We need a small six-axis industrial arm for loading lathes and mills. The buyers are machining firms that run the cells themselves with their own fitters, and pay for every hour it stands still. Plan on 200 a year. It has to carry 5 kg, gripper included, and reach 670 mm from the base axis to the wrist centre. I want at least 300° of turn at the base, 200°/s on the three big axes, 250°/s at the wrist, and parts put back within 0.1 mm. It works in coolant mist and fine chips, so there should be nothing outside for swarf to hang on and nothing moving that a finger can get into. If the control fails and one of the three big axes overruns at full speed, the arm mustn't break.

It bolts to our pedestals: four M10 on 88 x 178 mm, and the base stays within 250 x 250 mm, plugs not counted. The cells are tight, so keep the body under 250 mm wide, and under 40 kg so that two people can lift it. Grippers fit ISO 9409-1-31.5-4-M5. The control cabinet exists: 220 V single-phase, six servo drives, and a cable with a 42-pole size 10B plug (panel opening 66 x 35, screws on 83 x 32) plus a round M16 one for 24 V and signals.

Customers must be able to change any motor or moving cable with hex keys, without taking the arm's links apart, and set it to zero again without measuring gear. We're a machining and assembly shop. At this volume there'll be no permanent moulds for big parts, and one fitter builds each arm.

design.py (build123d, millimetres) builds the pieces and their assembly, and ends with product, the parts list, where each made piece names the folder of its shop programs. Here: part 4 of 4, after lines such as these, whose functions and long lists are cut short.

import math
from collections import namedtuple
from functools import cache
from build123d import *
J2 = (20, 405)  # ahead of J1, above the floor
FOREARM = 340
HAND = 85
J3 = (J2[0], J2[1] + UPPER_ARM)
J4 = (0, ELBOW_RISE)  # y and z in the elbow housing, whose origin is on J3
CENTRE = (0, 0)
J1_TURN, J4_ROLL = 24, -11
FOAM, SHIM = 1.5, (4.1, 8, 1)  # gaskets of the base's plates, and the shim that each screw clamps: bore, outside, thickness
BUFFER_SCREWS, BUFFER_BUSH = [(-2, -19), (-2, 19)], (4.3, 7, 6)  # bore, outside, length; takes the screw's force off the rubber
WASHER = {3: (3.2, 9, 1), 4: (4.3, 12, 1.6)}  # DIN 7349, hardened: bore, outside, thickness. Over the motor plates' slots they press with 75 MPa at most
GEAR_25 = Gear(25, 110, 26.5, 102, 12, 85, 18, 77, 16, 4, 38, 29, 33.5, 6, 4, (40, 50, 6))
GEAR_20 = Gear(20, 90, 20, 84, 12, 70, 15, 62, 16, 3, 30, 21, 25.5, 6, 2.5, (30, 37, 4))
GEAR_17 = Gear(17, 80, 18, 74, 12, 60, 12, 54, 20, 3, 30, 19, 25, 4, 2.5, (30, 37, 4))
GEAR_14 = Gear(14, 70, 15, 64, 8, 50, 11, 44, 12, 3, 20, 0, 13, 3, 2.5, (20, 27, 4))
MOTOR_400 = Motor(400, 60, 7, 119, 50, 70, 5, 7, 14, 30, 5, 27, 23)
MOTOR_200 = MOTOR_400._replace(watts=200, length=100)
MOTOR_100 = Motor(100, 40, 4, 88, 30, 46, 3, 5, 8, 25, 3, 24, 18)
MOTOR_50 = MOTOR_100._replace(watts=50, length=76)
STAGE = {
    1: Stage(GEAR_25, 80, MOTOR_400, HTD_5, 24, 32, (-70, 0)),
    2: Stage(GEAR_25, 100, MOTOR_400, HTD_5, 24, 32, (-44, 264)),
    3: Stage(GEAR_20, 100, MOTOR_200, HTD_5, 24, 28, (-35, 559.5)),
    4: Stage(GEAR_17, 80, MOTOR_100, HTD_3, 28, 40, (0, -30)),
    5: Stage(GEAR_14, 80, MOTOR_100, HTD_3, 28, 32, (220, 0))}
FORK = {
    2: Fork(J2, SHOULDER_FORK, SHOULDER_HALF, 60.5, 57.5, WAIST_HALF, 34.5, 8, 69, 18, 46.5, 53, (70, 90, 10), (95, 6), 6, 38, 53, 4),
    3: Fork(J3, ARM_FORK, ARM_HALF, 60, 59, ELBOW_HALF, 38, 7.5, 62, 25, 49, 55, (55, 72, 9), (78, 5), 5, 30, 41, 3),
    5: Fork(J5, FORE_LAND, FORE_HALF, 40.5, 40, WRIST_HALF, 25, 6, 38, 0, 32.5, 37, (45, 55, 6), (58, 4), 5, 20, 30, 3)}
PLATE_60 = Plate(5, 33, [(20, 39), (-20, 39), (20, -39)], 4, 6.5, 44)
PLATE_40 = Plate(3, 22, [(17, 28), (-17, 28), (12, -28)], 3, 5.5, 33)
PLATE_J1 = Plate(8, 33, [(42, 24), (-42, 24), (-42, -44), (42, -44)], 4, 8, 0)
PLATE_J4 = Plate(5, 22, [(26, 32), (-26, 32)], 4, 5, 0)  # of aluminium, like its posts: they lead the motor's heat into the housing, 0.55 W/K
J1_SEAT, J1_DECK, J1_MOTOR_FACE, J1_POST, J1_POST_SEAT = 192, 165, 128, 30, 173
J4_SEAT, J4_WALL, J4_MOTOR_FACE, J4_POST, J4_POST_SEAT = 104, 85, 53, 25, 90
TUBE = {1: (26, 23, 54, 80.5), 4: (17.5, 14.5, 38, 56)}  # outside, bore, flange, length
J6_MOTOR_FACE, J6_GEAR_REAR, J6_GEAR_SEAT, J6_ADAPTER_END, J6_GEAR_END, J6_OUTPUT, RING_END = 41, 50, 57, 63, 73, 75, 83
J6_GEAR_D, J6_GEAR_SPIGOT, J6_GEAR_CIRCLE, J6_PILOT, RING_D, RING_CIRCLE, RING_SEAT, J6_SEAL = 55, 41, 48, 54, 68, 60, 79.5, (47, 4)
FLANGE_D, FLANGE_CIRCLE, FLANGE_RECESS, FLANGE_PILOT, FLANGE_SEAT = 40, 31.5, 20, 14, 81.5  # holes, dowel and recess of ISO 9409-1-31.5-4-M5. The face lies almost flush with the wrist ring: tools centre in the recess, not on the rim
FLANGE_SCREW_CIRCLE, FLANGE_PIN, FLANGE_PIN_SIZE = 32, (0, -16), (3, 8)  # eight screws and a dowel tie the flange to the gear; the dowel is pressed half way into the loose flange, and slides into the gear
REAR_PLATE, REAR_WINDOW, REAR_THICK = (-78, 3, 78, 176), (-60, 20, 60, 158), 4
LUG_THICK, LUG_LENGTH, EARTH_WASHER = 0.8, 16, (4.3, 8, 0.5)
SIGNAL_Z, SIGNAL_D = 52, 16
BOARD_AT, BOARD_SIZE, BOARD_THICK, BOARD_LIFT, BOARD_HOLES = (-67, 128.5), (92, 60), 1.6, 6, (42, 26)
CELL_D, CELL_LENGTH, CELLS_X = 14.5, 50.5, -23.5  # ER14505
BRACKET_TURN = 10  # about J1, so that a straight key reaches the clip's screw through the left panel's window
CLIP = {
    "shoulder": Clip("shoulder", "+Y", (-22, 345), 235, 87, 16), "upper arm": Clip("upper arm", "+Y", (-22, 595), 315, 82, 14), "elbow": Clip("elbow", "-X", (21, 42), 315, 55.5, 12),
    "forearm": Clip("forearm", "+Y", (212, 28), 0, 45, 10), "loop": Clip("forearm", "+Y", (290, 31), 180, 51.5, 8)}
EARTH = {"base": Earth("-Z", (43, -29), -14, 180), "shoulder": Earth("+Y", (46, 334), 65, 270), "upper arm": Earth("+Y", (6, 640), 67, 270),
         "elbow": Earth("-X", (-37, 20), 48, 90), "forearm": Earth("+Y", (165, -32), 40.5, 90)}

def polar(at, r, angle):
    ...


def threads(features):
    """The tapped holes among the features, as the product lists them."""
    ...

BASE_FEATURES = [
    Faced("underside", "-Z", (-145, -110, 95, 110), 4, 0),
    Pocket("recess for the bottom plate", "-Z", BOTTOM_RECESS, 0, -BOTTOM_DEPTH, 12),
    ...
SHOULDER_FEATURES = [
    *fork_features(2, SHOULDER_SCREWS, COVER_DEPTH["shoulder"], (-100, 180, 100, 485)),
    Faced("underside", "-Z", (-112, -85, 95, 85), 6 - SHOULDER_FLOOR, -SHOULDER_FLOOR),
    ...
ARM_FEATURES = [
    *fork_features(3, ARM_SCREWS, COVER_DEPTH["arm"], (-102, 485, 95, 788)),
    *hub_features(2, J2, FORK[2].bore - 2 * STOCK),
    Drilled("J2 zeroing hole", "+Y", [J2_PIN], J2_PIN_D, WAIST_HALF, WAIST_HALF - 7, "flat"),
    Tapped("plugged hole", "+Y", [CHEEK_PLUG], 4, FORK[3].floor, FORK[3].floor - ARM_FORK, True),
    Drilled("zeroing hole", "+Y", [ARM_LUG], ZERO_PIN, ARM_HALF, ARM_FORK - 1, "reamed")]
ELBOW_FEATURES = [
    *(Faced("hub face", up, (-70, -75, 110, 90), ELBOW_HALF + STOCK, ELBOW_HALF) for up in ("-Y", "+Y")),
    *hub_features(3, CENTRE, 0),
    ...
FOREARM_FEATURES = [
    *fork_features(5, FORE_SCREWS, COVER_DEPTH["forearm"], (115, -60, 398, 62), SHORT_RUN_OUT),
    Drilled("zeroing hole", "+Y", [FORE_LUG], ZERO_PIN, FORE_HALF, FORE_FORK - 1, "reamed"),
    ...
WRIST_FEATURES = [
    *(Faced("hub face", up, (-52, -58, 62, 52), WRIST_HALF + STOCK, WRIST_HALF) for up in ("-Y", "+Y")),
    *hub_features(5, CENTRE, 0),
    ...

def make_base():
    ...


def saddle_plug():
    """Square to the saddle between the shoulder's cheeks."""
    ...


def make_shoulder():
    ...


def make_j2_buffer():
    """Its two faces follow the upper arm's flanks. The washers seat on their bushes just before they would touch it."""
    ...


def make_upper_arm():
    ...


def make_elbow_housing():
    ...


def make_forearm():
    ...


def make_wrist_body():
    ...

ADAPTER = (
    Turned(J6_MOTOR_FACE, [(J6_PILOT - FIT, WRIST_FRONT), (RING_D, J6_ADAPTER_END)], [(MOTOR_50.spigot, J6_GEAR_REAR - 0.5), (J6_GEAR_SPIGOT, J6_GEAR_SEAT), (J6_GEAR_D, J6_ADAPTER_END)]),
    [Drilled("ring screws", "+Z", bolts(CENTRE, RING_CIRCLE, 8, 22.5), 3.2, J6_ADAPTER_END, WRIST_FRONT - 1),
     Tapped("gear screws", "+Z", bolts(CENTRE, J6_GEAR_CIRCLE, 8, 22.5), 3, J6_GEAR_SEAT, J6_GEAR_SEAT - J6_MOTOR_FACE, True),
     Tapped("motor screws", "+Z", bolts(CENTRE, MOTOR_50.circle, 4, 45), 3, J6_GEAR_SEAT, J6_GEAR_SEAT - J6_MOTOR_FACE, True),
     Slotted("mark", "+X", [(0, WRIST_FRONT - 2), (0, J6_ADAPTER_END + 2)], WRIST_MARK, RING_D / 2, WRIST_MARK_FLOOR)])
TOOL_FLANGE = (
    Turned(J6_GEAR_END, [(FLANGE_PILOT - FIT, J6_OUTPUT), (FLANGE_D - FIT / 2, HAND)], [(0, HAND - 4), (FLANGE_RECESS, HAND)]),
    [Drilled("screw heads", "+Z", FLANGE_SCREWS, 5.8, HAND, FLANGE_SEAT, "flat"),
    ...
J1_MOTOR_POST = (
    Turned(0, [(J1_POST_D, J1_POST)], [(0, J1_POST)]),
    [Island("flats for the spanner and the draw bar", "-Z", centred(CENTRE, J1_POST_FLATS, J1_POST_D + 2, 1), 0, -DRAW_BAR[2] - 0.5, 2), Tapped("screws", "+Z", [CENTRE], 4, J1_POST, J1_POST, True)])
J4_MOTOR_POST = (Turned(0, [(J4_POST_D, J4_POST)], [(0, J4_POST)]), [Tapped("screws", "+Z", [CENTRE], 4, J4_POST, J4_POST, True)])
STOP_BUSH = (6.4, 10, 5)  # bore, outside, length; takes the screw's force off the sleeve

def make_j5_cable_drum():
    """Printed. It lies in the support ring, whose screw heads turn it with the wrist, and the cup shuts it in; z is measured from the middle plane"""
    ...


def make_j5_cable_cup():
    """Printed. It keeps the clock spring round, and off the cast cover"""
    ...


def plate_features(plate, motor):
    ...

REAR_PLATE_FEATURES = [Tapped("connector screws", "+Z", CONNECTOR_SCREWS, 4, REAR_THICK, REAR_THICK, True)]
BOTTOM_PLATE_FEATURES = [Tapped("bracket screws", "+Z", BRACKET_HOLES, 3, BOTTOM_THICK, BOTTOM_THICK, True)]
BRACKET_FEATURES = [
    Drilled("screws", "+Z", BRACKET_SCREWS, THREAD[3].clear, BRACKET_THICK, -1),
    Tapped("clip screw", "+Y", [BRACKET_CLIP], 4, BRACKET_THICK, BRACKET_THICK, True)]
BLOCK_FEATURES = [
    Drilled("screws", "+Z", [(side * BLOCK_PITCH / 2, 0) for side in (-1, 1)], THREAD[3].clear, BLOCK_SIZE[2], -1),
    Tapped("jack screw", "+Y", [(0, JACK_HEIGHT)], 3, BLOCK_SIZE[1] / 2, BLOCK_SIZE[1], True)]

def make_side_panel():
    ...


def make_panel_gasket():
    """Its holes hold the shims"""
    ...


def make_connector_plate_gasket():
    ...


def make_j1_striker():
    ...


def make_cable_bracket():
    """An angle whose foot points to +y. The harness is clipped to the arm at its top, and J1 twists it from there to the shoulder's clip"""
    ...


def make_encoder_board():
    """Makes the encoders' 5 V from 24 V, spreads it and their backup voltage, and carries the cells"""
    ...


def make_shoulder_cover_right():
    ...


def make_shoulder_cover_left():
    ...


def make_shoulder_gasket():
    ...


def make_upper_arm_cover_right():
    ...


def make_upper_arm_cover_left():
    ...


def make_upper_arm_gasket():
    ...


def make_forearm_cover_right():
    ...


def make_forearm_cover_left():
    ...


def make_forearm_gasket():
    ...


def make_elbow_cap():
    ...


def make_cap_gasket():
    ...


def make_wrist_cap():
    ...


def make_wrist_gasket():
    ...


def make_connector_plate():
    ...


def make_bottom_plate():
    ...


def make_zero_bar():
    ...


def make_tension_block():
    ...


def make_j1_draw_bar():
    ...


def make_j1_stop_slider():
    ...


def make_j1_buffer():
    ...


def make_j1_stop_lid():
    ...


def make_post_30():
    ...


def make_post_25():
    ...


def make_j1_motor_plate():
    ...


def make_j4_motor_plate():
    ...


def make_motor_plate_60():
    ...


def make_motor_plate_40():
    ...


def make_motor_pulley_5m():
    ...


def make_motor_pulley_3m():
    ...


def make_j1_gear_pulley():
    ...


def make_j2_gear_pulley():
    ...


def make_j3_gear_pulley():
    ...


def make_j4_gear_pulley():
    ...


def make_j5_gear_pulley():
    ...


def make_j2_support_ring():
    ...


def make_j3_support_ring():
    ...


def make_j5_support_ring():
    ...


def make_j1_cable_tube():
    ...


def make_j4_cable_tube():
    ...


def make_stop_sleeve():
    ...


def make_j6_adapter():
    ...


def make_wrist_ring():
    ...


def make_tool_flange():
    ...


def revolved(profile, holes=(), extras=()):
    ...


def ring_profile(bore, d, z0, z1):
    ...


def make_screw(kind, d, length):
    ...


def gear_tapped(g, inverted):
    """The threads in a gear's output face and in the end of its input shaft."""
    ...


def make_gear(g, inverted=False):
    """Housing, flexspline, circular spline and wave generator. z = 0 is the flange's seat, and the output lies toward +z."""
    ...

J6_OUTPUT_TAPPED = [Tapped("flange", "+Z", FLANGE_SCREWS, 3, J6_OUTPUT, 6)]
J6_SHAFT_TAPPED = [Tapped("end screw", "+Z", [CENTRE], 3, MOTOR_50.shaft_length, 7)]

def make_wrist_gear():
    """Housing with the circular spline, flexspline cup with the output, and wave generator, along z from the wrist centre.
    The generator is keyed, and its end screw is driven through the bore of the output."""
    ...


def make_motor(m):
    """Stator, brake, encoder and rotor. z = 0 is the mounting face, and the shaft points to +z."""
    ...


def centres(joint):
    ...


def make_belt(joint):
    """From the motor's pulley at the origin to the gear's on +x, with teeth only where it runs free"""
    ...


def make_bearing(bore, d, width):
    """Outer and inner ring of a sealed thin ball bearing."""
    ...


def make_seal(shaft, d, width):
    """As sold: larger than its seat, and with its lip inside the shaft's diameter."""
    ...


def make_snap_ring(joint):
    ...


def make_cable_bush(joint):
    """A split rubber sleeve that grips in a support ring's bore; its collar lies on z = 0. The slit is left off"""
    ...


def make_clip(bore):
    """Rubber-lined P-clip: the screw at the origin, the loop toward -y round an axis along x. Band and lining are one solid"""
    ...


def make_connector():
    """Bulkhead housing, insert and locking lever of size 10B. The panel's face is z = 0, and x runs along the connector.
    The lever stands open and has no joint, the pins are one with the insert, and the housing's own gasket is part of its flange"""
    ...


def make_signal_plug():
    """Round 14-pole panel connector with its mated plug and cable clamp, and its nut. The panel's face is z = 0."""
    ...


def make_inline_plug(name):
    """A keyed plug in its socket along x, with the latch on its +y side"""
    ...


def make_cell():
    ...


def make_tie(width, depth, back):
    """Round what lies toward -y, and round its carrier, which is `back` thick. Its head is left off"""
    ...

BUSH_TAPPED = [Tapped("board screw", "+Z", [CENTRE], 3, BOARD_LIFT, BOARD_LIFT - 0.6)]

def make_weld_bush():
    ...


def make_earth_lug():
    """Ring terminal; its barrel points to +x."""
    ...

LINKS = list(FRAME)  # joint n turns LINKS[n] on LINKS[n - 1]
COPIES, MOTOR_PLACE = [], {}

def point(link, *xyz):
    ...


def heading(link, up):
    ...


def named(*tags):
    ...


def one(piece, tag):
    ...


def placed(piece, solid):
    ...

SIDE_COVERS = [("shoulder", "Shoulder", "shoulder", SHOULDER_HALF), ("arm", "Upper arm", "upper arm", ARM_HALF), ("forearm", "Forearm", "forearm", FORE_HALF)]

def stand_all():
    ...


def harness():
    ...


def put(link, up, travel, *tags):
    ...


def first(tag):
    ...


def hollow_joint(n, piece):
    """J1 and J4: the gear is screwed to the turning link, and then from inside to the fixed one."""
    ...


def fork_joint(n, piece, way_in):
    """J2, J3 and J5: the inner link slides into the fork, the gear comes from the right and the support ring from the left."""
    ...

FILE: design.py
def order():
    steps = [first("Base"), *(put("base", "+Z", 30, tag) for tag in ("J1 slider", "J1 buffers", "J1 lid", "J1 lid screws"))]
    steps += [*hollow_joint(1, "Shoulder"), put("shoulder", saddle_plug().z_axis.direction, 170, "saddle plug")]
    steps += [{"group": "buffer unit", "steps": [first("J2 buffer"), put("shoulder", "-Z", 15, "J2 buffer bushes")]}]
    steps += [*(put("shoulder", "+Z", 190, tag) for tag in ("@buffer unit", "J2 buffer washers", "J2 buffer screws")), put("shoulder", "+Y", 30, "zeroing plug")]
    steps += [*fork_joint(2, "Upper arm", "+Z"), put("upper arm", "+Y", 40, "cheek plug"), *fork_joint(3, "Elbow housing", "+Z")]
    steps += [*(put("elbow", "-Y", 50, tag) for tag in ("Stop sleeve", "Stop bush", "stop washer", "stop screw")), *hollow_joint(4, "Forearm")]
    steps += [{"group": "wrist unit", "steps": [first("Wrist body"), *(put("wrist", "-X", 40, "Wrist cap" + part) for part in (" gasket", "", " screws"))]}, *fork_joint(5, "@wrist unit", "+X")]
    steps += [
        {"group": "flange unit", "steps": [first("Tool flange"), put("wrist", "-X", 15, "flange dowel")]},  # the flange lies on its face under the press
        {"group": "J6 unit", "steps": [first("J6 adapter"), put("wrist", "-X", 30, "J6 motor"), put("wrist", "-X", 90, "J6 motor screws"),
                                       *(put("wrist", "+X", 40, tag) for tag in ("J6 gear", "J6 gear screws", "J6 end screw", "@flange unit", "flange screws"))]},
        put("wrist", "+X", 110, "@J6 unit"),  # the wrist's two leads, plugged to the motor, go ahead and are drawn out through the support ring
        {"group": "sealed ring", "steps": [first("Wrist ring"), put("wrist", "-X", 25, "J6 seal")]}, put("wrist", "+X", 40, "@sealed ring"), put("wrist", "+X", 45, "wrist ring screws"),
        *(put(LINKS[n], "+Y", 60, f"J{n} bush") for n in FORK), *(put("forearm", "+Y", 40, tag) for tag in ("J5 drum", "J5 cup", "J5 cup screws", "J6 plugs")),
        *(put(c.link, c.up, 40, f"{name} {part}") for name, c in CLIP.items() for part in ("clip", "clip screw")),
        *(put(link, earth.up, 40, f"{link} earth {part}") for link, earth in EARTH.items() for part in ("washer", "lug", "screw")),
        {"group": "bottom unit", "steps": [first("Bottom plate"), put("base", "+Z", 20, "Cable bracket"), put("base", "+Z", 140, "bracket screws"),
                                           *(put("base", (*polar(CENTRE, 1, 90 + BRACKET_TURN), 0), 40, tag) for tag in ("trunk clip", "trunk clip screw"))]},  # the trunk's slack loop is drawn down to the clip, and goes back up with the plate
        put("base", "-Z", 150, "@bottom unit"), put("base", "-Z", 20, "bottom screws washer"), put("base", "-Z", 20, "bottom screws"),
        {"group": "connector unit", "steps": [first("Connector plate"), *(put("base", "-X", 60, tag) for tag in ("connector", "connector screws", "Signal connector")), put("base", "+X", 20, "Signal connector nut")]},
        put("base", "-X", 10, "rear gasket"), put("base", "-X", 10, "rear shims"), put("base", "-X", 30, "@connector unit"),
        put("base", "-X", 20, "connector plate screws washer"), put("base", "-X", 60, "connector plate screws"), put("base", "+Z", 15, "Zero bar"), put("base", "+Z", 20, "bar screws")]
    steps += [{"group": "board unit", "steps": [
        first("panel -Y"), *(put("base", "+Y", 20, tag) for tag in ("weld bushes", "Encoder board", "board screws")),
        *({"put": [cell], "from": [0, 1, 0], "travel": 30} for cell in named("cells")), {"put": named("cell ties"), "in_place": "tied"}]}]
    for up, panel in (("-Y", "@board unit"), ("+Y", "panel +Y")):
        steps += [put("base", up, 40, tag) for tag in (f"panel gasket {up}", f"panel shims {up}", panel, f"panel screws {up} washer", f"panel screws {up}")]
    covers = [("Elbow cap", "elbow", "-X"), *((f"{name} cover {side}", link, up) for _, name, link, _ in SIDE_COVERS for side, up in (("right", "-Y"), ("left", "+Y")))]
    return steps + [put(link, up, 70, piece + part) for piece, link, up in covers for part in (" gasket", "", " screws")]


# ================================================================ ratings
# Range in degrees from the upright pose, top speed, rated and peak torque. The torques are the gears' ratings, and the drives are limited to them.
# Only J2's drive may give 100 for good, above its gear's rated 87.
# At 70% efficiency each motor gives more than the rated torque for good up to 3,000 rpm; from there to the top speed it does so for the length of a move.
# Stretched out level with the payload, J2 holds 86.5 N m, and 91 with the payload 100 beyond the flange: its motor gives 120 for good, its gear bears a mean of 140, and the peak leaves 113 for speeding up.
# The ranges are the controller's. J1 and J2 have buffers just beyond both ends and J3 a stop; the controller keeps the forearm off the base.
AXES = {1: (-170, 170, 262, 63, 137), 2: (-90, 145, 240, 100, 204), 3: (-185, 65, 300, 40, 82), 4: (-190, 190, 300, 22, 43), 5: (-120, 120, 300, 10, 30), 6: (-360, 360, 360, 5, 18)}
J6_RATIO, PAYLOAD = 100, 5
MOTOR_GRAMS = {400: (900, 380, 90, 230), 200: (600, 380, 90, 170), 100: (290, 150, 45, 65), 50: (200, 150, 45, 45)}
GEAR_GRAMS = {25: (640, 55, 590, 235), 20: (410, 40, 410, 160), 17: (295, 28, 290, 122), 14: (210, 18, 170, 72)}
INPUT_BEARING = {40: (6708, 11), 30: (6706, 4), 20: (6704, 3)}  # by the bore: number, and grams of a ring


def joints():
    """The six axes, and the shafts that turn with them."""
    axes = {1: ("+Z", 0, 0, J1_SEAT), 2: ("+Y", J2[0], 0, J2[1]), 3: ("+Y", J3[0], 0, J3[1]), 4: ("+X", J4_SEAT, *J4), 5: ("+Y", FOREARM, 0, 0), 6: ("+X", J6_GEAR_END, 0, 0)}
    tree, couples, drives = [], [], []
    for n, (up, *at) in axes.items():
        link, pose, (low, high, speed, rated, peak) = LINKS[n - 1], {1: J1_TURN, 4: J4_ROLL}.get(n, 0), AXES[n]
        hinge = {"type": "hinge", "on": link, "at": point(link, *at), "axis": heading(link, up)}
        tree += [{"name": f"J{n}", **hinge, "moves": LINKS[n], "range": [low - pose, high - pose]}, {"name": f"J{n} rotor", **hinge, "moves": f"J{n} rotor", "at": MOTOR_PLACE[n].position}]
        drives.append({"joint": f"J{n}", "by": [one("stator", f"J{n} motor"), one("rotor", f"J{n} motor")], "rated": rated, "peak": peak, "speed": speed, "brake": True})
        gear = [f"J{n} wave generator-1", f"J{n} {'circular spline' if n in FORK else 'flexspline'}-1"]
        if n == 6:
            couples.append({"follows": "J6 rotor", "drive": "J6", "ratio": -J6_RATIO, "between": gear, "unit": True})
            continue
        tree.append({"name": f"J{n} input", **hinge, "moves": f"J{n} input"})
        couples += [
            {"follows": f"J{n} input", "drive": f"J{n}", "ratio": STAGE[n].ratio + 1 if n in FORK else -STAGE[n].ratio, "between": gear, "unit": True},
            {"follows": f"J{n} rotor", "drive": f"J{n} input", "between": named(f"J{n} motor pulley", f"J{n} pulley"), "belt": f"J{n} belt-1"}]
    return tree, couples, drives


def pieces():
    def made(material, finish, features=(), **more):
        return {"material": material, "finish": finish, **({"threads": threads(features)} if threads(features) else {}), **more}

    def bought(name, finish, grams, material="steel", features=(), **more):
        return {"bought": name, **made(material, finish, features), "grams": grams, **more}

    cast, white, black, alloy, steel = "aluminium A356", "white paint", "black paint", "aluminium 6061-T6", "mild steel S235"
    out = {
        "Base": made(cast, black, BASE_FEATURES), "Shoulder": made(cast, white, SHOULDER_FEATURES), "Upper arm": made(cast, white, ARM_FEATURES),
        "Elbow housing": made(cast, white, ELBOW_FEATURES), "Forearm": made(cast, white, FOREARM_FEATURES), "Wrist body": made(cast, white, WRIST_FEATURES),
        "Elbow cap": made(cast, white), "Wrist cap": made(cast, white), **{f"{name} cover {side}": made(cast, white) for _, name, _, _ in SIDE_COVERS for side in ("right", "left")},
        **{f"{name} gasket": made("rubber NBR", "light grey rubber") for name in ("Shoulder", "Upper arm", "Forearm", "Cap", "Wrist")},
        "Side panel": made(steel, black), "Connector plate": made(steel, black, REAR_PLATE_FEATURES), "Bottom plate": made(steel, black, BOTTOM_PLATE_FEATURES),
        "Panel gasket": made("foam", "black rubber"), "Connector plate gasket": made("foam", "black rubber"),
        "Zero bar": made(alloy, black), "Cable bracket": made(steel, "zinc steel", BRACKET_FEATURES), "Encoder board": made("FR4", "green plastic"),
        "J1 motor plate": made(alloy, "aluminium", plate_features(PLATE_J1, MOTOR_400)), "Motor plate 60": made(steel, "blackened steel", plate_features(PLATE_60, MOTOR_400)),
        "J4 motor plate": made("aluminium 5052-H32", "aluminium", plate_features(PLATE_J4, MOTOR_100)), "Motor plate 40": made(steel, "blackened steel", plate_features(PLATE_40, MOTOR_100)),
        "J1 draw bar": made(steel, "blackened steel"), f"Post {J4_POST}": made(alloy, "aluminium", J4_MOTOR_POST[1]), "J2 buffer": made("rubber PU", "black rubber"),
        f"Post {J1_POST}": made(alloy, "aluminium", J1_MOTOR_POST[1]), "J5 cable drum": made("PA12", "white plastic"), "J5 cable cup": made("PA12", "white plastic"),
        "J1 striker": made("steel C45", "blackened steel"), "J1 stop slider": made("steel C45", "blackened steel"), "J1 stop lid": made(steel, black), "J1 buffer": made("TPU", "black plastic"),
        "Tension block": made(steel, "blackened steel", BLOCK_FEATURES), "Motor pulley 5M": made(alloy, "aluminium"), "Motor pulley 3M": made(alloy, "aluminium"),
        **{f"J{n} gear pulley": made(alloy, "aluminium") for n in STAGE}, **{f"J{n} support ring": made("steel C45", "blackened steel") for n in FORK},
        **{f"J{n} cable tube": made("acetal (POM)", "white plastic") for n in TUBE}, "Stop sleeve": made("acetal (POM)", "#c9c4b4 plastic"),
        "J6 adapter": made(alloy, "aluminium", ADAPTER[1]), "Wrist ring": made(alloy, "aluminium"), "Tool flange": made("stainless steel 303", "stainless steel", TOOL_FLANGE[1])}
    for name, piece in out.items():
        piece["folder"] = name.lower().replace(" ", "_")

    for m in (MOTOR_400, MOTOR_200, MOTOR_100, MOTOR_50):
        name = f"AC servo motor {m.watts} W 220 V 3000 rpm, {m.square} square, with oil seal, 24 V brake and 17-bit multi-turn absolute encoder"
        for part, finish, grams in zip(("stator", "brake", "encoder", "rotor"), ("black paint", "dark grey paint", "#a02820 plastic", "steel"), MOTOR_GRAMS[m.watts]):
            out[f"Motor {m.watts} W {part}"] = bought(name, finish, grams, features=J6_SHAFT_TAPPED * (m is MOTOR_50 and part == "rotor"))
    for n, s in STAGE.items():
        (number, ring), (output, pulley) = INPUT_BEARING[s.gear.bearing[0]], gear_tapped(s.gear, n in TUBE)
        name = f"strain wave reducer, silk hat,{' high torque,' * (n in (2, 5))} size {s.gear.size}, ratio {s.ratio}, with crossed-roller bearing, end covers and input shaft in two {number} ball bearings (J{n})"
        out.update({f"J{n} input bearing {part} ring": bought(name, "steel", ring) for part in ("outer", "inner")})
        for part, finish, grams, tapped in zip(("gear housing", "flexspline", "circular spline", "wave generator"), ("steel", "steel", "blackened steel", "steel"), GEAR_GRAMS[s.gear.size], ((), (), output, pulley)):
            out[f"J{n} {part}"] = bought(name, finish, grams, features=tapped)
        length = round((2 * centres(n) + s.belt.pitch * (s.small + s.large) / 2) / s.belt.pitch) * s.belt.pitch
        out[f"J{n} belt"] = bought(f"timing belt HTD {length}-{s.belt.pitch}M-{s.belt.width}", "black rubber", round(length * s.belt.width * s.belt.pitch / 1300), "rubber")
    for part, grams, tapped in (("gear housing", 190, ()), ("flexspline", 105, J6_OUTPUT_TAPPED), ("wave generator", 55, ())):
        out[f"J6 {part}"] = bought(f"strain wave reducer, short cup, size 14, ratio {J6_RATIO}, with crossed-roller bearing", "steel", grams, features=tapped)
    for (n, k), number, grams in zip(FORK.items(), (6814, 6811, 6709), (70, 42, 13)):
        for part in ("outer", "inner"):
            out[f"J{n} bearing {part} ring"] = bought("ball bearing {}-2RS {} x {} x {}".format(number, *k.bearing), "steel", grams)
        out[f"J{n} snap ring"] = bought(f"snap ring SW {k.bearing[0]}", "blackened steel", round(k.bearing[0] / 12), "spring steel", flexible=True)
        out[f"J{n} shaft seal"] = bought("radial shaft seal NBR {} x {} x {}".format(STAGE[n].gear.out_d, *k.seal), "black rubber", k.seal[0] // 8, "rubber NBR")
        out[f"Cable bush {k.bore}"] = bought(f"split rubber cable grommet {k.bore} mm{', strain relief for two flat leads' * (n == 5)}", "black rubber", k.bore // 10, "rubber NBR")
    for c in CLIP.values():
        out[f"Cable clip {c.bore}"] = bought(f"rubber-lined cable clip DIN 3016, {c.bore} mm", "zinc steel", c.bore // 2)
    out["J6 shaft seal"] = bought("radial shaft seal NBR {} x {} x {}".format(FLANGE_D, *J6_SEAL), "black rubber", 3, "rubber NBR")
    for d, size in WASHER.items():
        out[f"Washer M{d}"] = bought("thick washer DIN 7349 {} x {} x {}, hardened".format(*size), "blackened steel", {3: 0.4, 4: 1.2}[d])
    connector = "heavy-duty connector size 10B, bulkhead housing with one lever, 42-pole male insert 250 V 10 A"
    signal_thread = {"d": SIGNAL_D, "pitch": 1, "from": [0, 0, 0], "to": [0, 0, -9]}
    out.update({
        "Connector housing": bought(connector, "#a9a29f paint", 85, "aluminium"), "Connector insert": bought(connector, "grey plastic", 60, "PC"), "Connector lever": bought(connector, "zinc steel", 45),
        "Signal connector": bought("round connector M16, 14 poles, 24 V supply input, with plug", "nickel", 35, "brass", threads=[{"male": True, **signal_thread}]),
        "Signal connector nut": bought("panel nut M16 x 1", "nickel", 3, "brass", threads=[{"male": False, **signal_thread, "from": [0, 0, -REAR_THICK], "to": [0, 0, -REAR_THICK - 3]}]),
        "Backup cell": bought("primary cell ER14505 3.6 V with leads", "blue plastic", 19), "Cell tie": bought("cable tie 3.6 x 140", "white plastic", 1, "PA6"),
        "Stop bush": bought("spacer {1} x {0} x {2}".format(*STOP_BUSH), "zinc steel", 1.8), "Washer M6": {"bought": "ISO7089 M6", "finish": "zinc steel"},
        "Weld bush": bought(f"weld stud with internal thread M3 x {BOARD_LIFT}, ISO 13918 IT, unplated", black, 0.7, steel, BUSH_TAPPED),
        "Shim": bought("shim ring DIN 988 4 x 8 x 1", "steel", 0.3), "Earth washer": bought("serrated lock washer DIN 6798 A 4.3", "zinc steel", 0.1),
        "In-line plug": bought("in-line plug and socket, 6 poles, 3 mm pitch, keyed and latched, 600 V 5 A", "black plastic", 4, "PA6"),
        "Encoder plug": bought("in-line plug and socket, 8 poles, 2 mm pitch, keyed and latched, 50 V 2 A", "white plastic", 2, "PA6"),
        "Buffer bush": bought("spacer {1} x {0} x {2}".format(*BUFFER_BUSH), "zinc steel", 1.1), "Dowel 3x8": {"bought": "ISO2338 3x8", "finish": "steel"},
        "Earth lug": bought("crimp ring terminal M4 for one or two wires of 1.5 mm2", "nickel", 0.7, "copper")})
    for c in COPIES:
        kind, _, size = c.piece.rpartition(" ")
        if kind in SCREW_KINDS:
            out[c.piece] = {"bought": f"{SCREW_KINDS[kind]} {size}", "finish": "blackened steel"}
    return out


SCREW_KINDS = {"Screw": "ISO4762", "Button screw": "ISO7380", "Countersunk screw": "ISO10642", "Set screw": "ISO4026"}

if __name__ == "__main__":
    stand_all()
    assembly = Compound(children=[
        *placed("Base", make_base()),  # Base
        *placed("Shoulder", make_shoulder()),  # Shoulder
        *placed("Upper arm", make_upper_arm()),  # Upper arm
        *placed("Elbow housing", make_elbow_housing()),  # Elbow housing
        *placed("Forearm", make_forearm()),  # Forearm
        *placed("Wrist body", make_wrist_body()),  # Wrist body
        *placed("Elbow cap", make_elbow_cap()),  # Elbow cap
        *placed("Wrist cap", make_wrist_cap()),  # Wrist cap
        *placed("Shoulder cover right", make_shoulder_cover_right()),  # Shoulder cover right
        *placed("Shoulder cover left", make_shoulder_cover_left()),  # Shoulder cover left
        *placed("Upper arm cover right", make_upper_arm_cover_right()),  # Upper arm cover right
        *placed("Upper arm cover left", make_upper_arm_cover_left()),  # Upper arm cover left
        *placed("Forearm cover right", make_forearm_cover_right()),  # Forearm cover right
        *placed("Forearm cover left", make_forearm_cover_left()),  # Forearm cover left
        *placed("Shoulder gasket", make_shoulder_gasket()),  # Shoulder gasket
        *placed("Upper arm gasket", make_upper_arm_gasket()),  # Upper arm gasket
        *placed("Forearm gasket", make_forearm_gasket()),  # Forearm gasket
        *placed("Cap gasket", make_cap_gasket()),  # Cap gasket
        *placed("Wrist gasket", make_wrist_gasket()),  # Wrist gasket
        *placed("Side panel", make_side_panel()),  # Side panel
        *placed("Connector plate", make_connector_plate()),  # Connector plate
        *placed("Bottom plate", make_bottom_plate()),  # Bottom plate
        *placed("Panel gasket", make_panel_gasket()),  # Panel gasket
        *placed("Connector plate gasket", make_connector_plate_gasket()),  # Connector plate gasket
        *placed("Zero bar", make_zero_bar()),  # Zero bar
        *placed("Cable bracket", make_cable_bracket()),  # Cable bracket
        *placed("Encoder board", make_encoder_board()),  # Encoder board
        *placed("J1 motor plate", make_j1_motor_plate()),  # J1 motor plate
        *placed("Motor plate 60", make_motor_plate_60()),  # Motor plate 60
        *placed("J4 motor plate", make_j4_motor_plate()),  # J4 motor plate
        *placed("Motor plate 40", make_motor_plate_40()),  # Motor plate 40
        *placed("Tension block", make_tension_block()),  # Tension block
        *placed("J1 draw bar", make_j1_draw_bar()),  # J1 draw bar
        *placed("J1 striker", make_j1_striker()),  # J1 striker
        *placed("J1 stop slider", make_j1_stop_slider()),  # J1 stop slider
        *placed("J1 stop lid", make_j1_stop_lid()),  # J1 stop lid
        *placed("J1 buffer", make_j1_buffer()),  # J1 buffer
        *placed("J5 cable drum", make_j5_cable_drum()),  # J5 cable drum
        *placed("J5 cable cup", make_j5_cable_cup()),  # J5 cable cup
        *placed("J2 buffer", make_j2_buffer()),  # J2 buffer
        *placed("Motor pulley 5M", make_motor_pulley_5m()),  # Motor pulley 5M
        *placed("Motor pulley 3M", make_motor_pulley_3m()),  # Motor pulley 3M
        *placed("J1 gear pulley", make_j1_gear_pulley()),  # J1 gear pulley
        *placed("J2 gear pulley", make_j2_gear_pulley()),  # J2 gear pulley
        *placed("J3 gear pulley", make_j3_gear_pulley()),  # J3 gear pulley
        *placed("J4 gear pulley", make_j4_gear_pulley()),  # J4 gear pulley
        *placed("J5 gear pulley", make_j5_gear_pulley()),  # J5 gear pulley
        *placed("J2 support ring", make_j2_support_ring()),  # J2 support ring
        *placed("J3 support ring", make_j3_support_ring()),  # J3 support ring
        *placed("J5 support ring", make_j5_support_ring()),  # J5 support ring
        *placed("J1 cable tube", make_j1_cable_tube()),  # J1 cable tube
        *placed("J4 cable tube", make_j4_cable_tube()),  # J4 cable tube
        *placed("Stop sleeve", make_stop_sleeve()),  # Stop sleeve
        *placed("J6 adapter", make_j6_adapter()),  # J6 adapter
        *placed("Wrist ring", make_wrist_ring()),  # Wrist ring
        *placed("Tool flange", make_tool_flange()),  # Tool flange
        *placed("Motor 400 W stator", make_motor(MOTOR_400)[0]),  # Motor 400 W stator
        *placed("Motor 400 W brake", make_motor(MOTOR_400)[1]),  # Motor 400 W brake
        *placed("Motor 400 W encoder", make_motor(MOTOR_400)[2]),  # Motor 400 W encoder
        *placed("Motor 400 W rotor", make_motor(MOTOR_400)[3]),  # Motor 400 W rotor
        *placed("Motor 200 W stator", make_motor(MOTOR_200)[0]),  # Motor 200 W stator
        *placed("Motor 200 W brake", make_motor(MOTOR_200)[1]),  # Motor 200 W brake
        *placed("Motor 200 W encoder", make_motor(MOTOR_200)[2]),  # Motor 200 W encoder
        *placed("Motor 200 W rotor", make_motor(MOTOR_200)[3]),  # Motor 200 W rotor
        *placed("Motor 100 W stator", make_motor(MOTOR_100)[0]),  # Motor 100 W stator
        *placed("Motor 100 W brake", make_motor(MOTOR_100)[1]),  # Motor 100 W brake
        *placed("Motor 100 W encoder", make_motor(MOTOR_100)[2]),  # Motor 100 W encoder
        *placed("Motor 100 W rotor", make_motor(MOTOR_100)[3]),  # Motor 100 W rotor
        *placed("Motor 50 W stator", make_motor(MOTOR_50)[0]),  # Motor 50 W stator
        *placed("Motor 50 W brake", make_motor(MOTOR_50)[1]),  # Motor 50 W brake
        *placed("Motor 50 W encoder", make_motor(MOTOR_50)[2]),  # Motor 50 W encoder
        *placed("Motor 50 W rotor", make_motor(MOTOR_50)[3]),  # Motor 50 W rotor
        *placed("J1 gear housing", make_gear(GEAR_25, True)[0]),  # J1 gear housing
        *placed("J1 flexspline", make_gear(GEAR_25, True)[1]),  # J1 flexspline
        *placed("J1 circular spline", make_gear(GEAR_25, True)[2]),  # J1 circular spline
        *placed("J1 wave generator", make_gear(GEAR_25, True)[3]),  # J1 wave generator
        *placed("J1 input bearing outer ring", make_bearing(*GEAR_25.bearing)[0]),  # J1 input bearing outer ring
        *placed("J1 input bearing inner ring", make_bearing(*GEAR_25.bearing)[1]),  # J1 input bearing inner ring
        *placed("J1 belt", make_belt(1)),  # J1 belt
        *placed("J2 gear housing", make_gear(GEAR_25)[0]),  # J2 gear housing
        *placed("J2 flexspline", make_gear(GEAR_25)[1]),  # J2 flexspline
        *placed("J2 circular spline", make_gear(GEAR_25)[2]),  # J2 circular spline
        *placed("J2 wave generator", make_gear(GEAR_25)[3]),  # J2 wave generator
        *placed("J2 input bearing outer ring", make_bearing(*GEAR_25.bearing)[0]),  # J2 input bearing outer ring
        *placed("J2 input bearing inner ring", make_bearing(*GEAR_25.bearing)[1]),  # J2 input bearing inner ring
        *placed("J2 belt", make_belt(2)),  # J2 belt
        *placed("J3 gear housing", make_gear(GEAR_20)[0]),  # J3 gear housing
        *placed("J3 flexspline", make_gear(GEAR_20)[1]),  # J3 flexspline
        *placed("J3 circular spline", make_gear(GEAR_20)[2]),  # J3 circular spline
        *placed("J3 wave generator", make_gear(GEAR_20)[3]),  # J3 wave generator
        *placed("J3 input bearing outer ring", make_bearing(*GEAR_20.bearing)[0]),  # J3 input bearing outer ring
        *placed("J3 input bearing inner ring", make_bearing(*GEAR_20.bearing)[1]),  # J3 input bearing inner ring
        *placed("J3 belt", make_belt(3)),  # J3 belt
        *placed("J4 gear housing", make_gear(GEAR_17, True)[0]),  # J4 gear housing
        *placed("J4 flexspline", make_gear(GEAR_17, True)[1]),  # J4 flexspline
        *placed("J4 circular spline", make_gear(GEAR_17, True)[2]),  # J4 circular spline
        *placed("J4 wave generator", make_gear(GEAR_17, True)[3]),  # J4 wave generator
        *placed("J4 input bearing outer ring", make_bearing(*GEAR_17.bearing)[0]),  # J4 input bearing outer ring
        *placed("J4 input bearing inner ring", make_bearing(*GEAR_17.bearing)[1]),  # J4 input bearing inner ring
        *placed("J4 belt", make_belt(4)),  # J4 belt
        *placed("J5 gear housing", make_gear(GEAR_14)[0]),  # J5 gear housing
        *placed("J5 flexspline", make_gear(GEAR_14)[1]),  # J5 flexspline
        *placed("J5 circular spline", make_gear(GEAR_14)[2]),  # J5 circular spline
        *placed("J5 wave generator", make_gear(GEAR_14)[3]),  # J5 wave generator
        *placed("J5 input bearing outer ring", make_bearing(*GEAR_14.bearing)[0]),  # J5 input bearing outer ring
        *placed("J5 input bearing inner ring", make_bearing(*GEAR_14.bearing)[1]),  # J5 input bearing inner ring
        *placed("J5 belt", make_belt(5)),  # J5 belt
        *placed("J6 gear housing", make_wrist_gear()[0]),  # J6 gear housing
        *placed("J6 flexspline", make_wrist_gear()[1]),  # J6 flexspline
        *placed("J6 wave generator", make_wrist_gear()[2]),  # J6 wave generator
        *placed("J2 bearing outer ring", make_bearing(*FORK[2].bearing)[0]),  # J2 bearing outer ring
        *placed("J2 bearing inner ring", make_bearing(*FORK[2].bearing)[1]),  # J2 bearing inner ring
        *placed("J2 snap ring", make_snap_ring(2)),  # J2 snap ring
        *placed("J2 shaft seal", make_seal(STAGE[2].gear.out_d, *FORK[2].seal)),  # J2 shaft seal
        *placed("Cable bush 38", make_cable_bush(2)),  # Cable bush 38
        *placed("J3 bearing outer ring", make_bearing(*FORK[3].bearing)[0]),  # J3 bearing outer ring
        *placed("J3 bearing inner ring", make_bearing(*FORK[3].bearing)[1]),  # J3 bearing inner ring
        *placed("J3 snap ring", make_snap_ring(3)),  # J3 snap ring
        *placed("J3 shaft seal", make_seal(STAGE[3].gear.out_d, *FORK[3].seal)),  # J3 shaft seal
        *placed("Cable bush 30", make_cable_bush(3)),  # Cable bush 30
        *placed("J5 bearing outer ring", make_bearing(*FORK[5].bearing)[0]),  # J5 bearing outer ring
        *placed("J5 bearing inner ring", make_bearing(*FORK[5].bearing)[1]),  # J5 bearing inner ring
        *placed("J5 snap ring", make_snap_ring(5)),  # J5 snap ring
        *placed("J5 shaft seal", make_seal(STAGE[5].gear.out_d, *FORK[5].seal)),  # J5 shaft seal
        *placed("Cable clip 16", make_clip(16)),  # Cable clip 16
        *placed("Cable clip 14", make_clip(14)),  # Cable clip 14
        *placed("Cable clip 12", make_clip(12)),  # Cable clip 12
        *placed("Cable clip 10", make_clip(10)),  # Cable clip 10
        *placed("Cable clip 8", make_clip(8)),  # Cable clip 8
        *placed("In-line plug", make_inline_plug("In-line plug")),  # In-line plug
        *placed("Encoder plug", make_inline_plug("Encoder plug")),  # Encoder plug
        *placed("Cable bush 20", make_cable_bush(5)),  # Cable bush 20
        *placed("J6 shaft seal", make_seal(FLANGE_D, *J6_SEAL)),  # J6 shaft seal
        *placed("Post 30", make_post_30()),  # Post 30
        *placed("Post 25", make_post_25()),  # Post 25
        *placed("Connector housing", make_connector()[0]),  # Connector housing
        *placed("Connector insert", make_connector()[1]),  # Connector insert
        *placed("Connector lever", make_connector()[2]),  # Connector lever
        *placed("Signal connector", make_signal_plug()[0]),  # Signal connector
        *placed("Signal connector nut", make_signal_plug()[1]),  # Signal connector nut
        *placed("Backup cell", make_cell()),  # Backup cell
        *placed("Cell tie", make_tie(2 * CELL_D, CELL_D, BOARD_THICK)),  # Cell tie

        *placed("Stop bush", revolved(ring_profile(*STOP_BUSH[:2], 0, STOP_BUSH[2]))),  # Stop bush
        *placed("Buffer bush", revolved(ring_profile(*BUFFER_BUSH[:2], 0, BUFFER_BUSH[2]))),  # Buffer bush
        *placed("Dowel 3x8", revolved(ring_profile(0, FLANGE_PIN_SIZE[0], 0, FLANGE_PIN_SIZE[1]))),  # Dowel 3x8
        *placed("Shim", revolved(ring_profile(*SHIM[:2], 0, SHIM[2]))),  # Shim
        *placed("Earth washer", revolved(ring_profile(*EARTH_WASHER[:2], 0, EARTH_WASHER[2]))),  # Earth washer
        *placed("Earth lug", make_earth_lug()),  # Earth lug
        *placed("Button screw M4x8", make_screw("ISO7380", 4, 8)),  # Button screw M4x8
        *placed("Countersunk screw M4x12", make_screw("ISO10642", 4, 12)),  # Countersunk screw M4x12
        *placed("Screw M3x6", make_screw("ISO4762", 3, 6)),  # Screw M3x6
        *placed("Screw M3x8", make_screw("ISO4762", 3, 8)),  # Screw M3x8
        *placed("Screw M3x10", make_screw("ISO4762", 3, 10)),  # Screw M3x10
        *placed("Screw M3x12", make_screw("ISO4762", 3, 12)),  # Screw M3x12
        *placed("Screw M3x16", make_screw("ISO4762", 3, 16)),  # Screw M3x16
        *placed("Screw M3x20", make_screw("ISO4762", 3, 20)),  # Screw M3x20
        *placed("Screw M3x25", make_screw("ISO4762", 3, 25)),  # Screw M3x25
        *placed("Screw M3x30", make_screw("ISO4762", 3, 30)),  # Screw M3x30
        *placed("Screw M4x8", make_screw("ISO4762", 4, 8)),  # Screw M4x8
        *placed("Screw M4x10", make_screw("ISO4762", 4, 10)),  # Screw M4x10
        *placed("Screw M4x12", make_screw("ISO4762", 4, 12)),  # Screw M4x12
        *placed("Screw M4x14", make_screw("ISO4762", 4, 14)),  # Screw M4x14
        *placed("Screw M4x16", make_screw("ISO4762", 4, 16)),  # Screw M4x16
        *placed("Screw M4x20", make_screw("ISO4762", 4, 20)),  # Screw M4x20
        *placed("Screw M4x25", make_screw("ISO4762", 4, 25)),  # Screw M4x25
        *placed("Screw M4x35", make_screw("ISO4762", 4, 35)),  # Screw M4x35
        *placed("Screw M5x12", make_screw("ISO4762", 5, 12)),  # Screw M5x12
        *placed("Screw M5x16", make_screw("ISO4762", 5, 16)),  # Screw M5x16
        *placed("Screw M6x16", make_screw("ISO4762", 6, 16)),  # Screw M6x16
        *placed("Set screw M3x4", make_screw("ISO4026", 3, 4)),  # Set screw M3x4
        *placed("Set screw M3x16", make_screw("ISO4026", 3, 16)),  # Set screw M3x16
        *placed("Set screw M4x5", make_screw("ISO4026", 4, 5)),  # Set screw M4x5
        *placed("Set screw M6x6", make_screw("ISO4026", 6, 6)),  # Set screw M6x6

        *placed("Washer M3", revolved(ring_profile(*WASHER[3][:2], 0, WASHER[3][2]))),  # Washer M3
        *placed("Washer M4", revolved(ring_profile(*WASHER[4][:2], 0, WASHER[4][2]))),  # Washer M4
        *placed("Washer M6", revolved(ring_profile(6.4, 12, 0, 1.6))),  # Washer M6
        *placed("Weld bush", make_weld_bush()),  # Weld bush
    ])

    tree, couples, drives = joints()
    cheeks = {2: "Shoulder-1", 3: "Upper arm-1", 5: "Forearm-1"}
    product = {
        "name": "Six-axis industrial arm",
        "yearly": 200,
        "pieces": pieces(),
        "bodies": {body: [c.name for c in COPIES if c.body == body] for body in dict.fromkeys(LINKS + [c.body for c in COPIES])},
        "joins": [
            *([f"J{n} {part}-1", seat, "press"] for n, cheek in cheeks.items() for part, seat in (("shaft seal", cheek), ("bearing inner ring", f"J{n} support ring-1"))),
            *([f"J{n} snap ring-1", f"J{n} support ring-1", "snap"] for n in FORK),
            *([bush, *named("panel -Y"), "weld"] for bush in named("weld bushes")),
            *([f"Cable bush {k.bore}-1", f"J{n} support ring-1", "press"] for n, k in FORK.items()),
            *([bush, "J2 buffer-1", "press"] for bush in named("J2 buffer bushes")),
            ["J6 shaft seal-1", "Wrist ring-1", "press"],
            ["Dowel 3x8-1", "Tool flange-1", "press"],

            *([tie, held, "tie"] for tie in named("cell ties") for held in named("Encoder board", "cells"))],
        "joints": tree,
        "couples": couples,
        "drives": drives,
        "tools": [{"on": "Tool flange-1", "at": point("flange", HAND, 0, 0), "payload_kg": PAYLOAD}],
        "carries": [{"on": ["Tool flange-1"], "newtons": 10 * PAYLOAD}],
        # Rails, all from the control cabinet, whose two-channel stop circuit cuts the six drives and drops the brakes:
        #   motor phases, 220 V from one drive for each axis: J1 and J2 2.5 A (8.8 peak), J3 1.5 A (5.3), J4 and J5 1.1 A (3.9), J6 0.7 A (2.5);
        #   brakes, 24 V from one output for each axis, 0.3 A each; both reach each motor with its earth in one orange lead from the 42-pole insert (10 A a pin);
        #   an orange lead is six loose 600 V ETFE cores: four of 0.75 mm2 (1.5 across) to J1, J2 and J3 or of 0.34 mm2 (1.25) to the others, and a brake pair of 0.25 mm2; a green one is three twisted pairs, that for data with a served screen;
        #   encoders, 24 V 0.15 A and six RS-485 pairs: green trunk from the round connector to the board, whose converter gives 5 V 0.6 A, and one green lead from there to each encoder;
        #   backup, 3.6 V 0.3 mA from two cells (red and black leads) through a fuse and a diode each on the board, and the same green leads;
        #   earth: yellow wires of 1.5 mm2 from the insert to the base, and up the trunk from lug to lug of shoulder, upper arm, elbow and forearm; the wrist has the earth core of its one motor, 0.08 ohm.
        # Beyond the two plugs the same cores lie side by side in flat leads of rolling-flex grade. A lead is drawn as one line for all its cores
        "cables": harness(),
        "order": order(),
        "show": [
            {"move": {"J1": -65, "J2": 35, "J3": 10, "J4": -J4_ROLL, "J5": 45}, "seconds": 1.3},
            {"move": {"J2": 58, "J3": 8, "J5": 24, "J6": 90}, "seconds": 0.8},
            {"move": {"J2": 10, "J3": -5, "J5": 85}, "seconds": 0.9},
            {"move": {"J1": 45, "J2": 20, "J3": -50, "J4": 100, "J5": -60, "J6": -90}, "seconds": 1.4},
            {"move": {"J2": 50, "J3": -25, "J4": -J4_ROLL, "J5": 65, "J6": 180}, "seconds": 1.1},
            {"move": {"J1": 0, "J2": 0, "J3": 0, "J4": 0, "J5": 0, "J6": 0}, "seconds": 1.2}],
        "stands": False,
        "mounted": ["Base-1"],
        "spec": {"grams": 29000, "volts": 220, "watts": 1250, "mates": [["Tool flange-1", f"PCD {FLANGE_CIRCLE}"]]},  # the mass is an estimate
    }
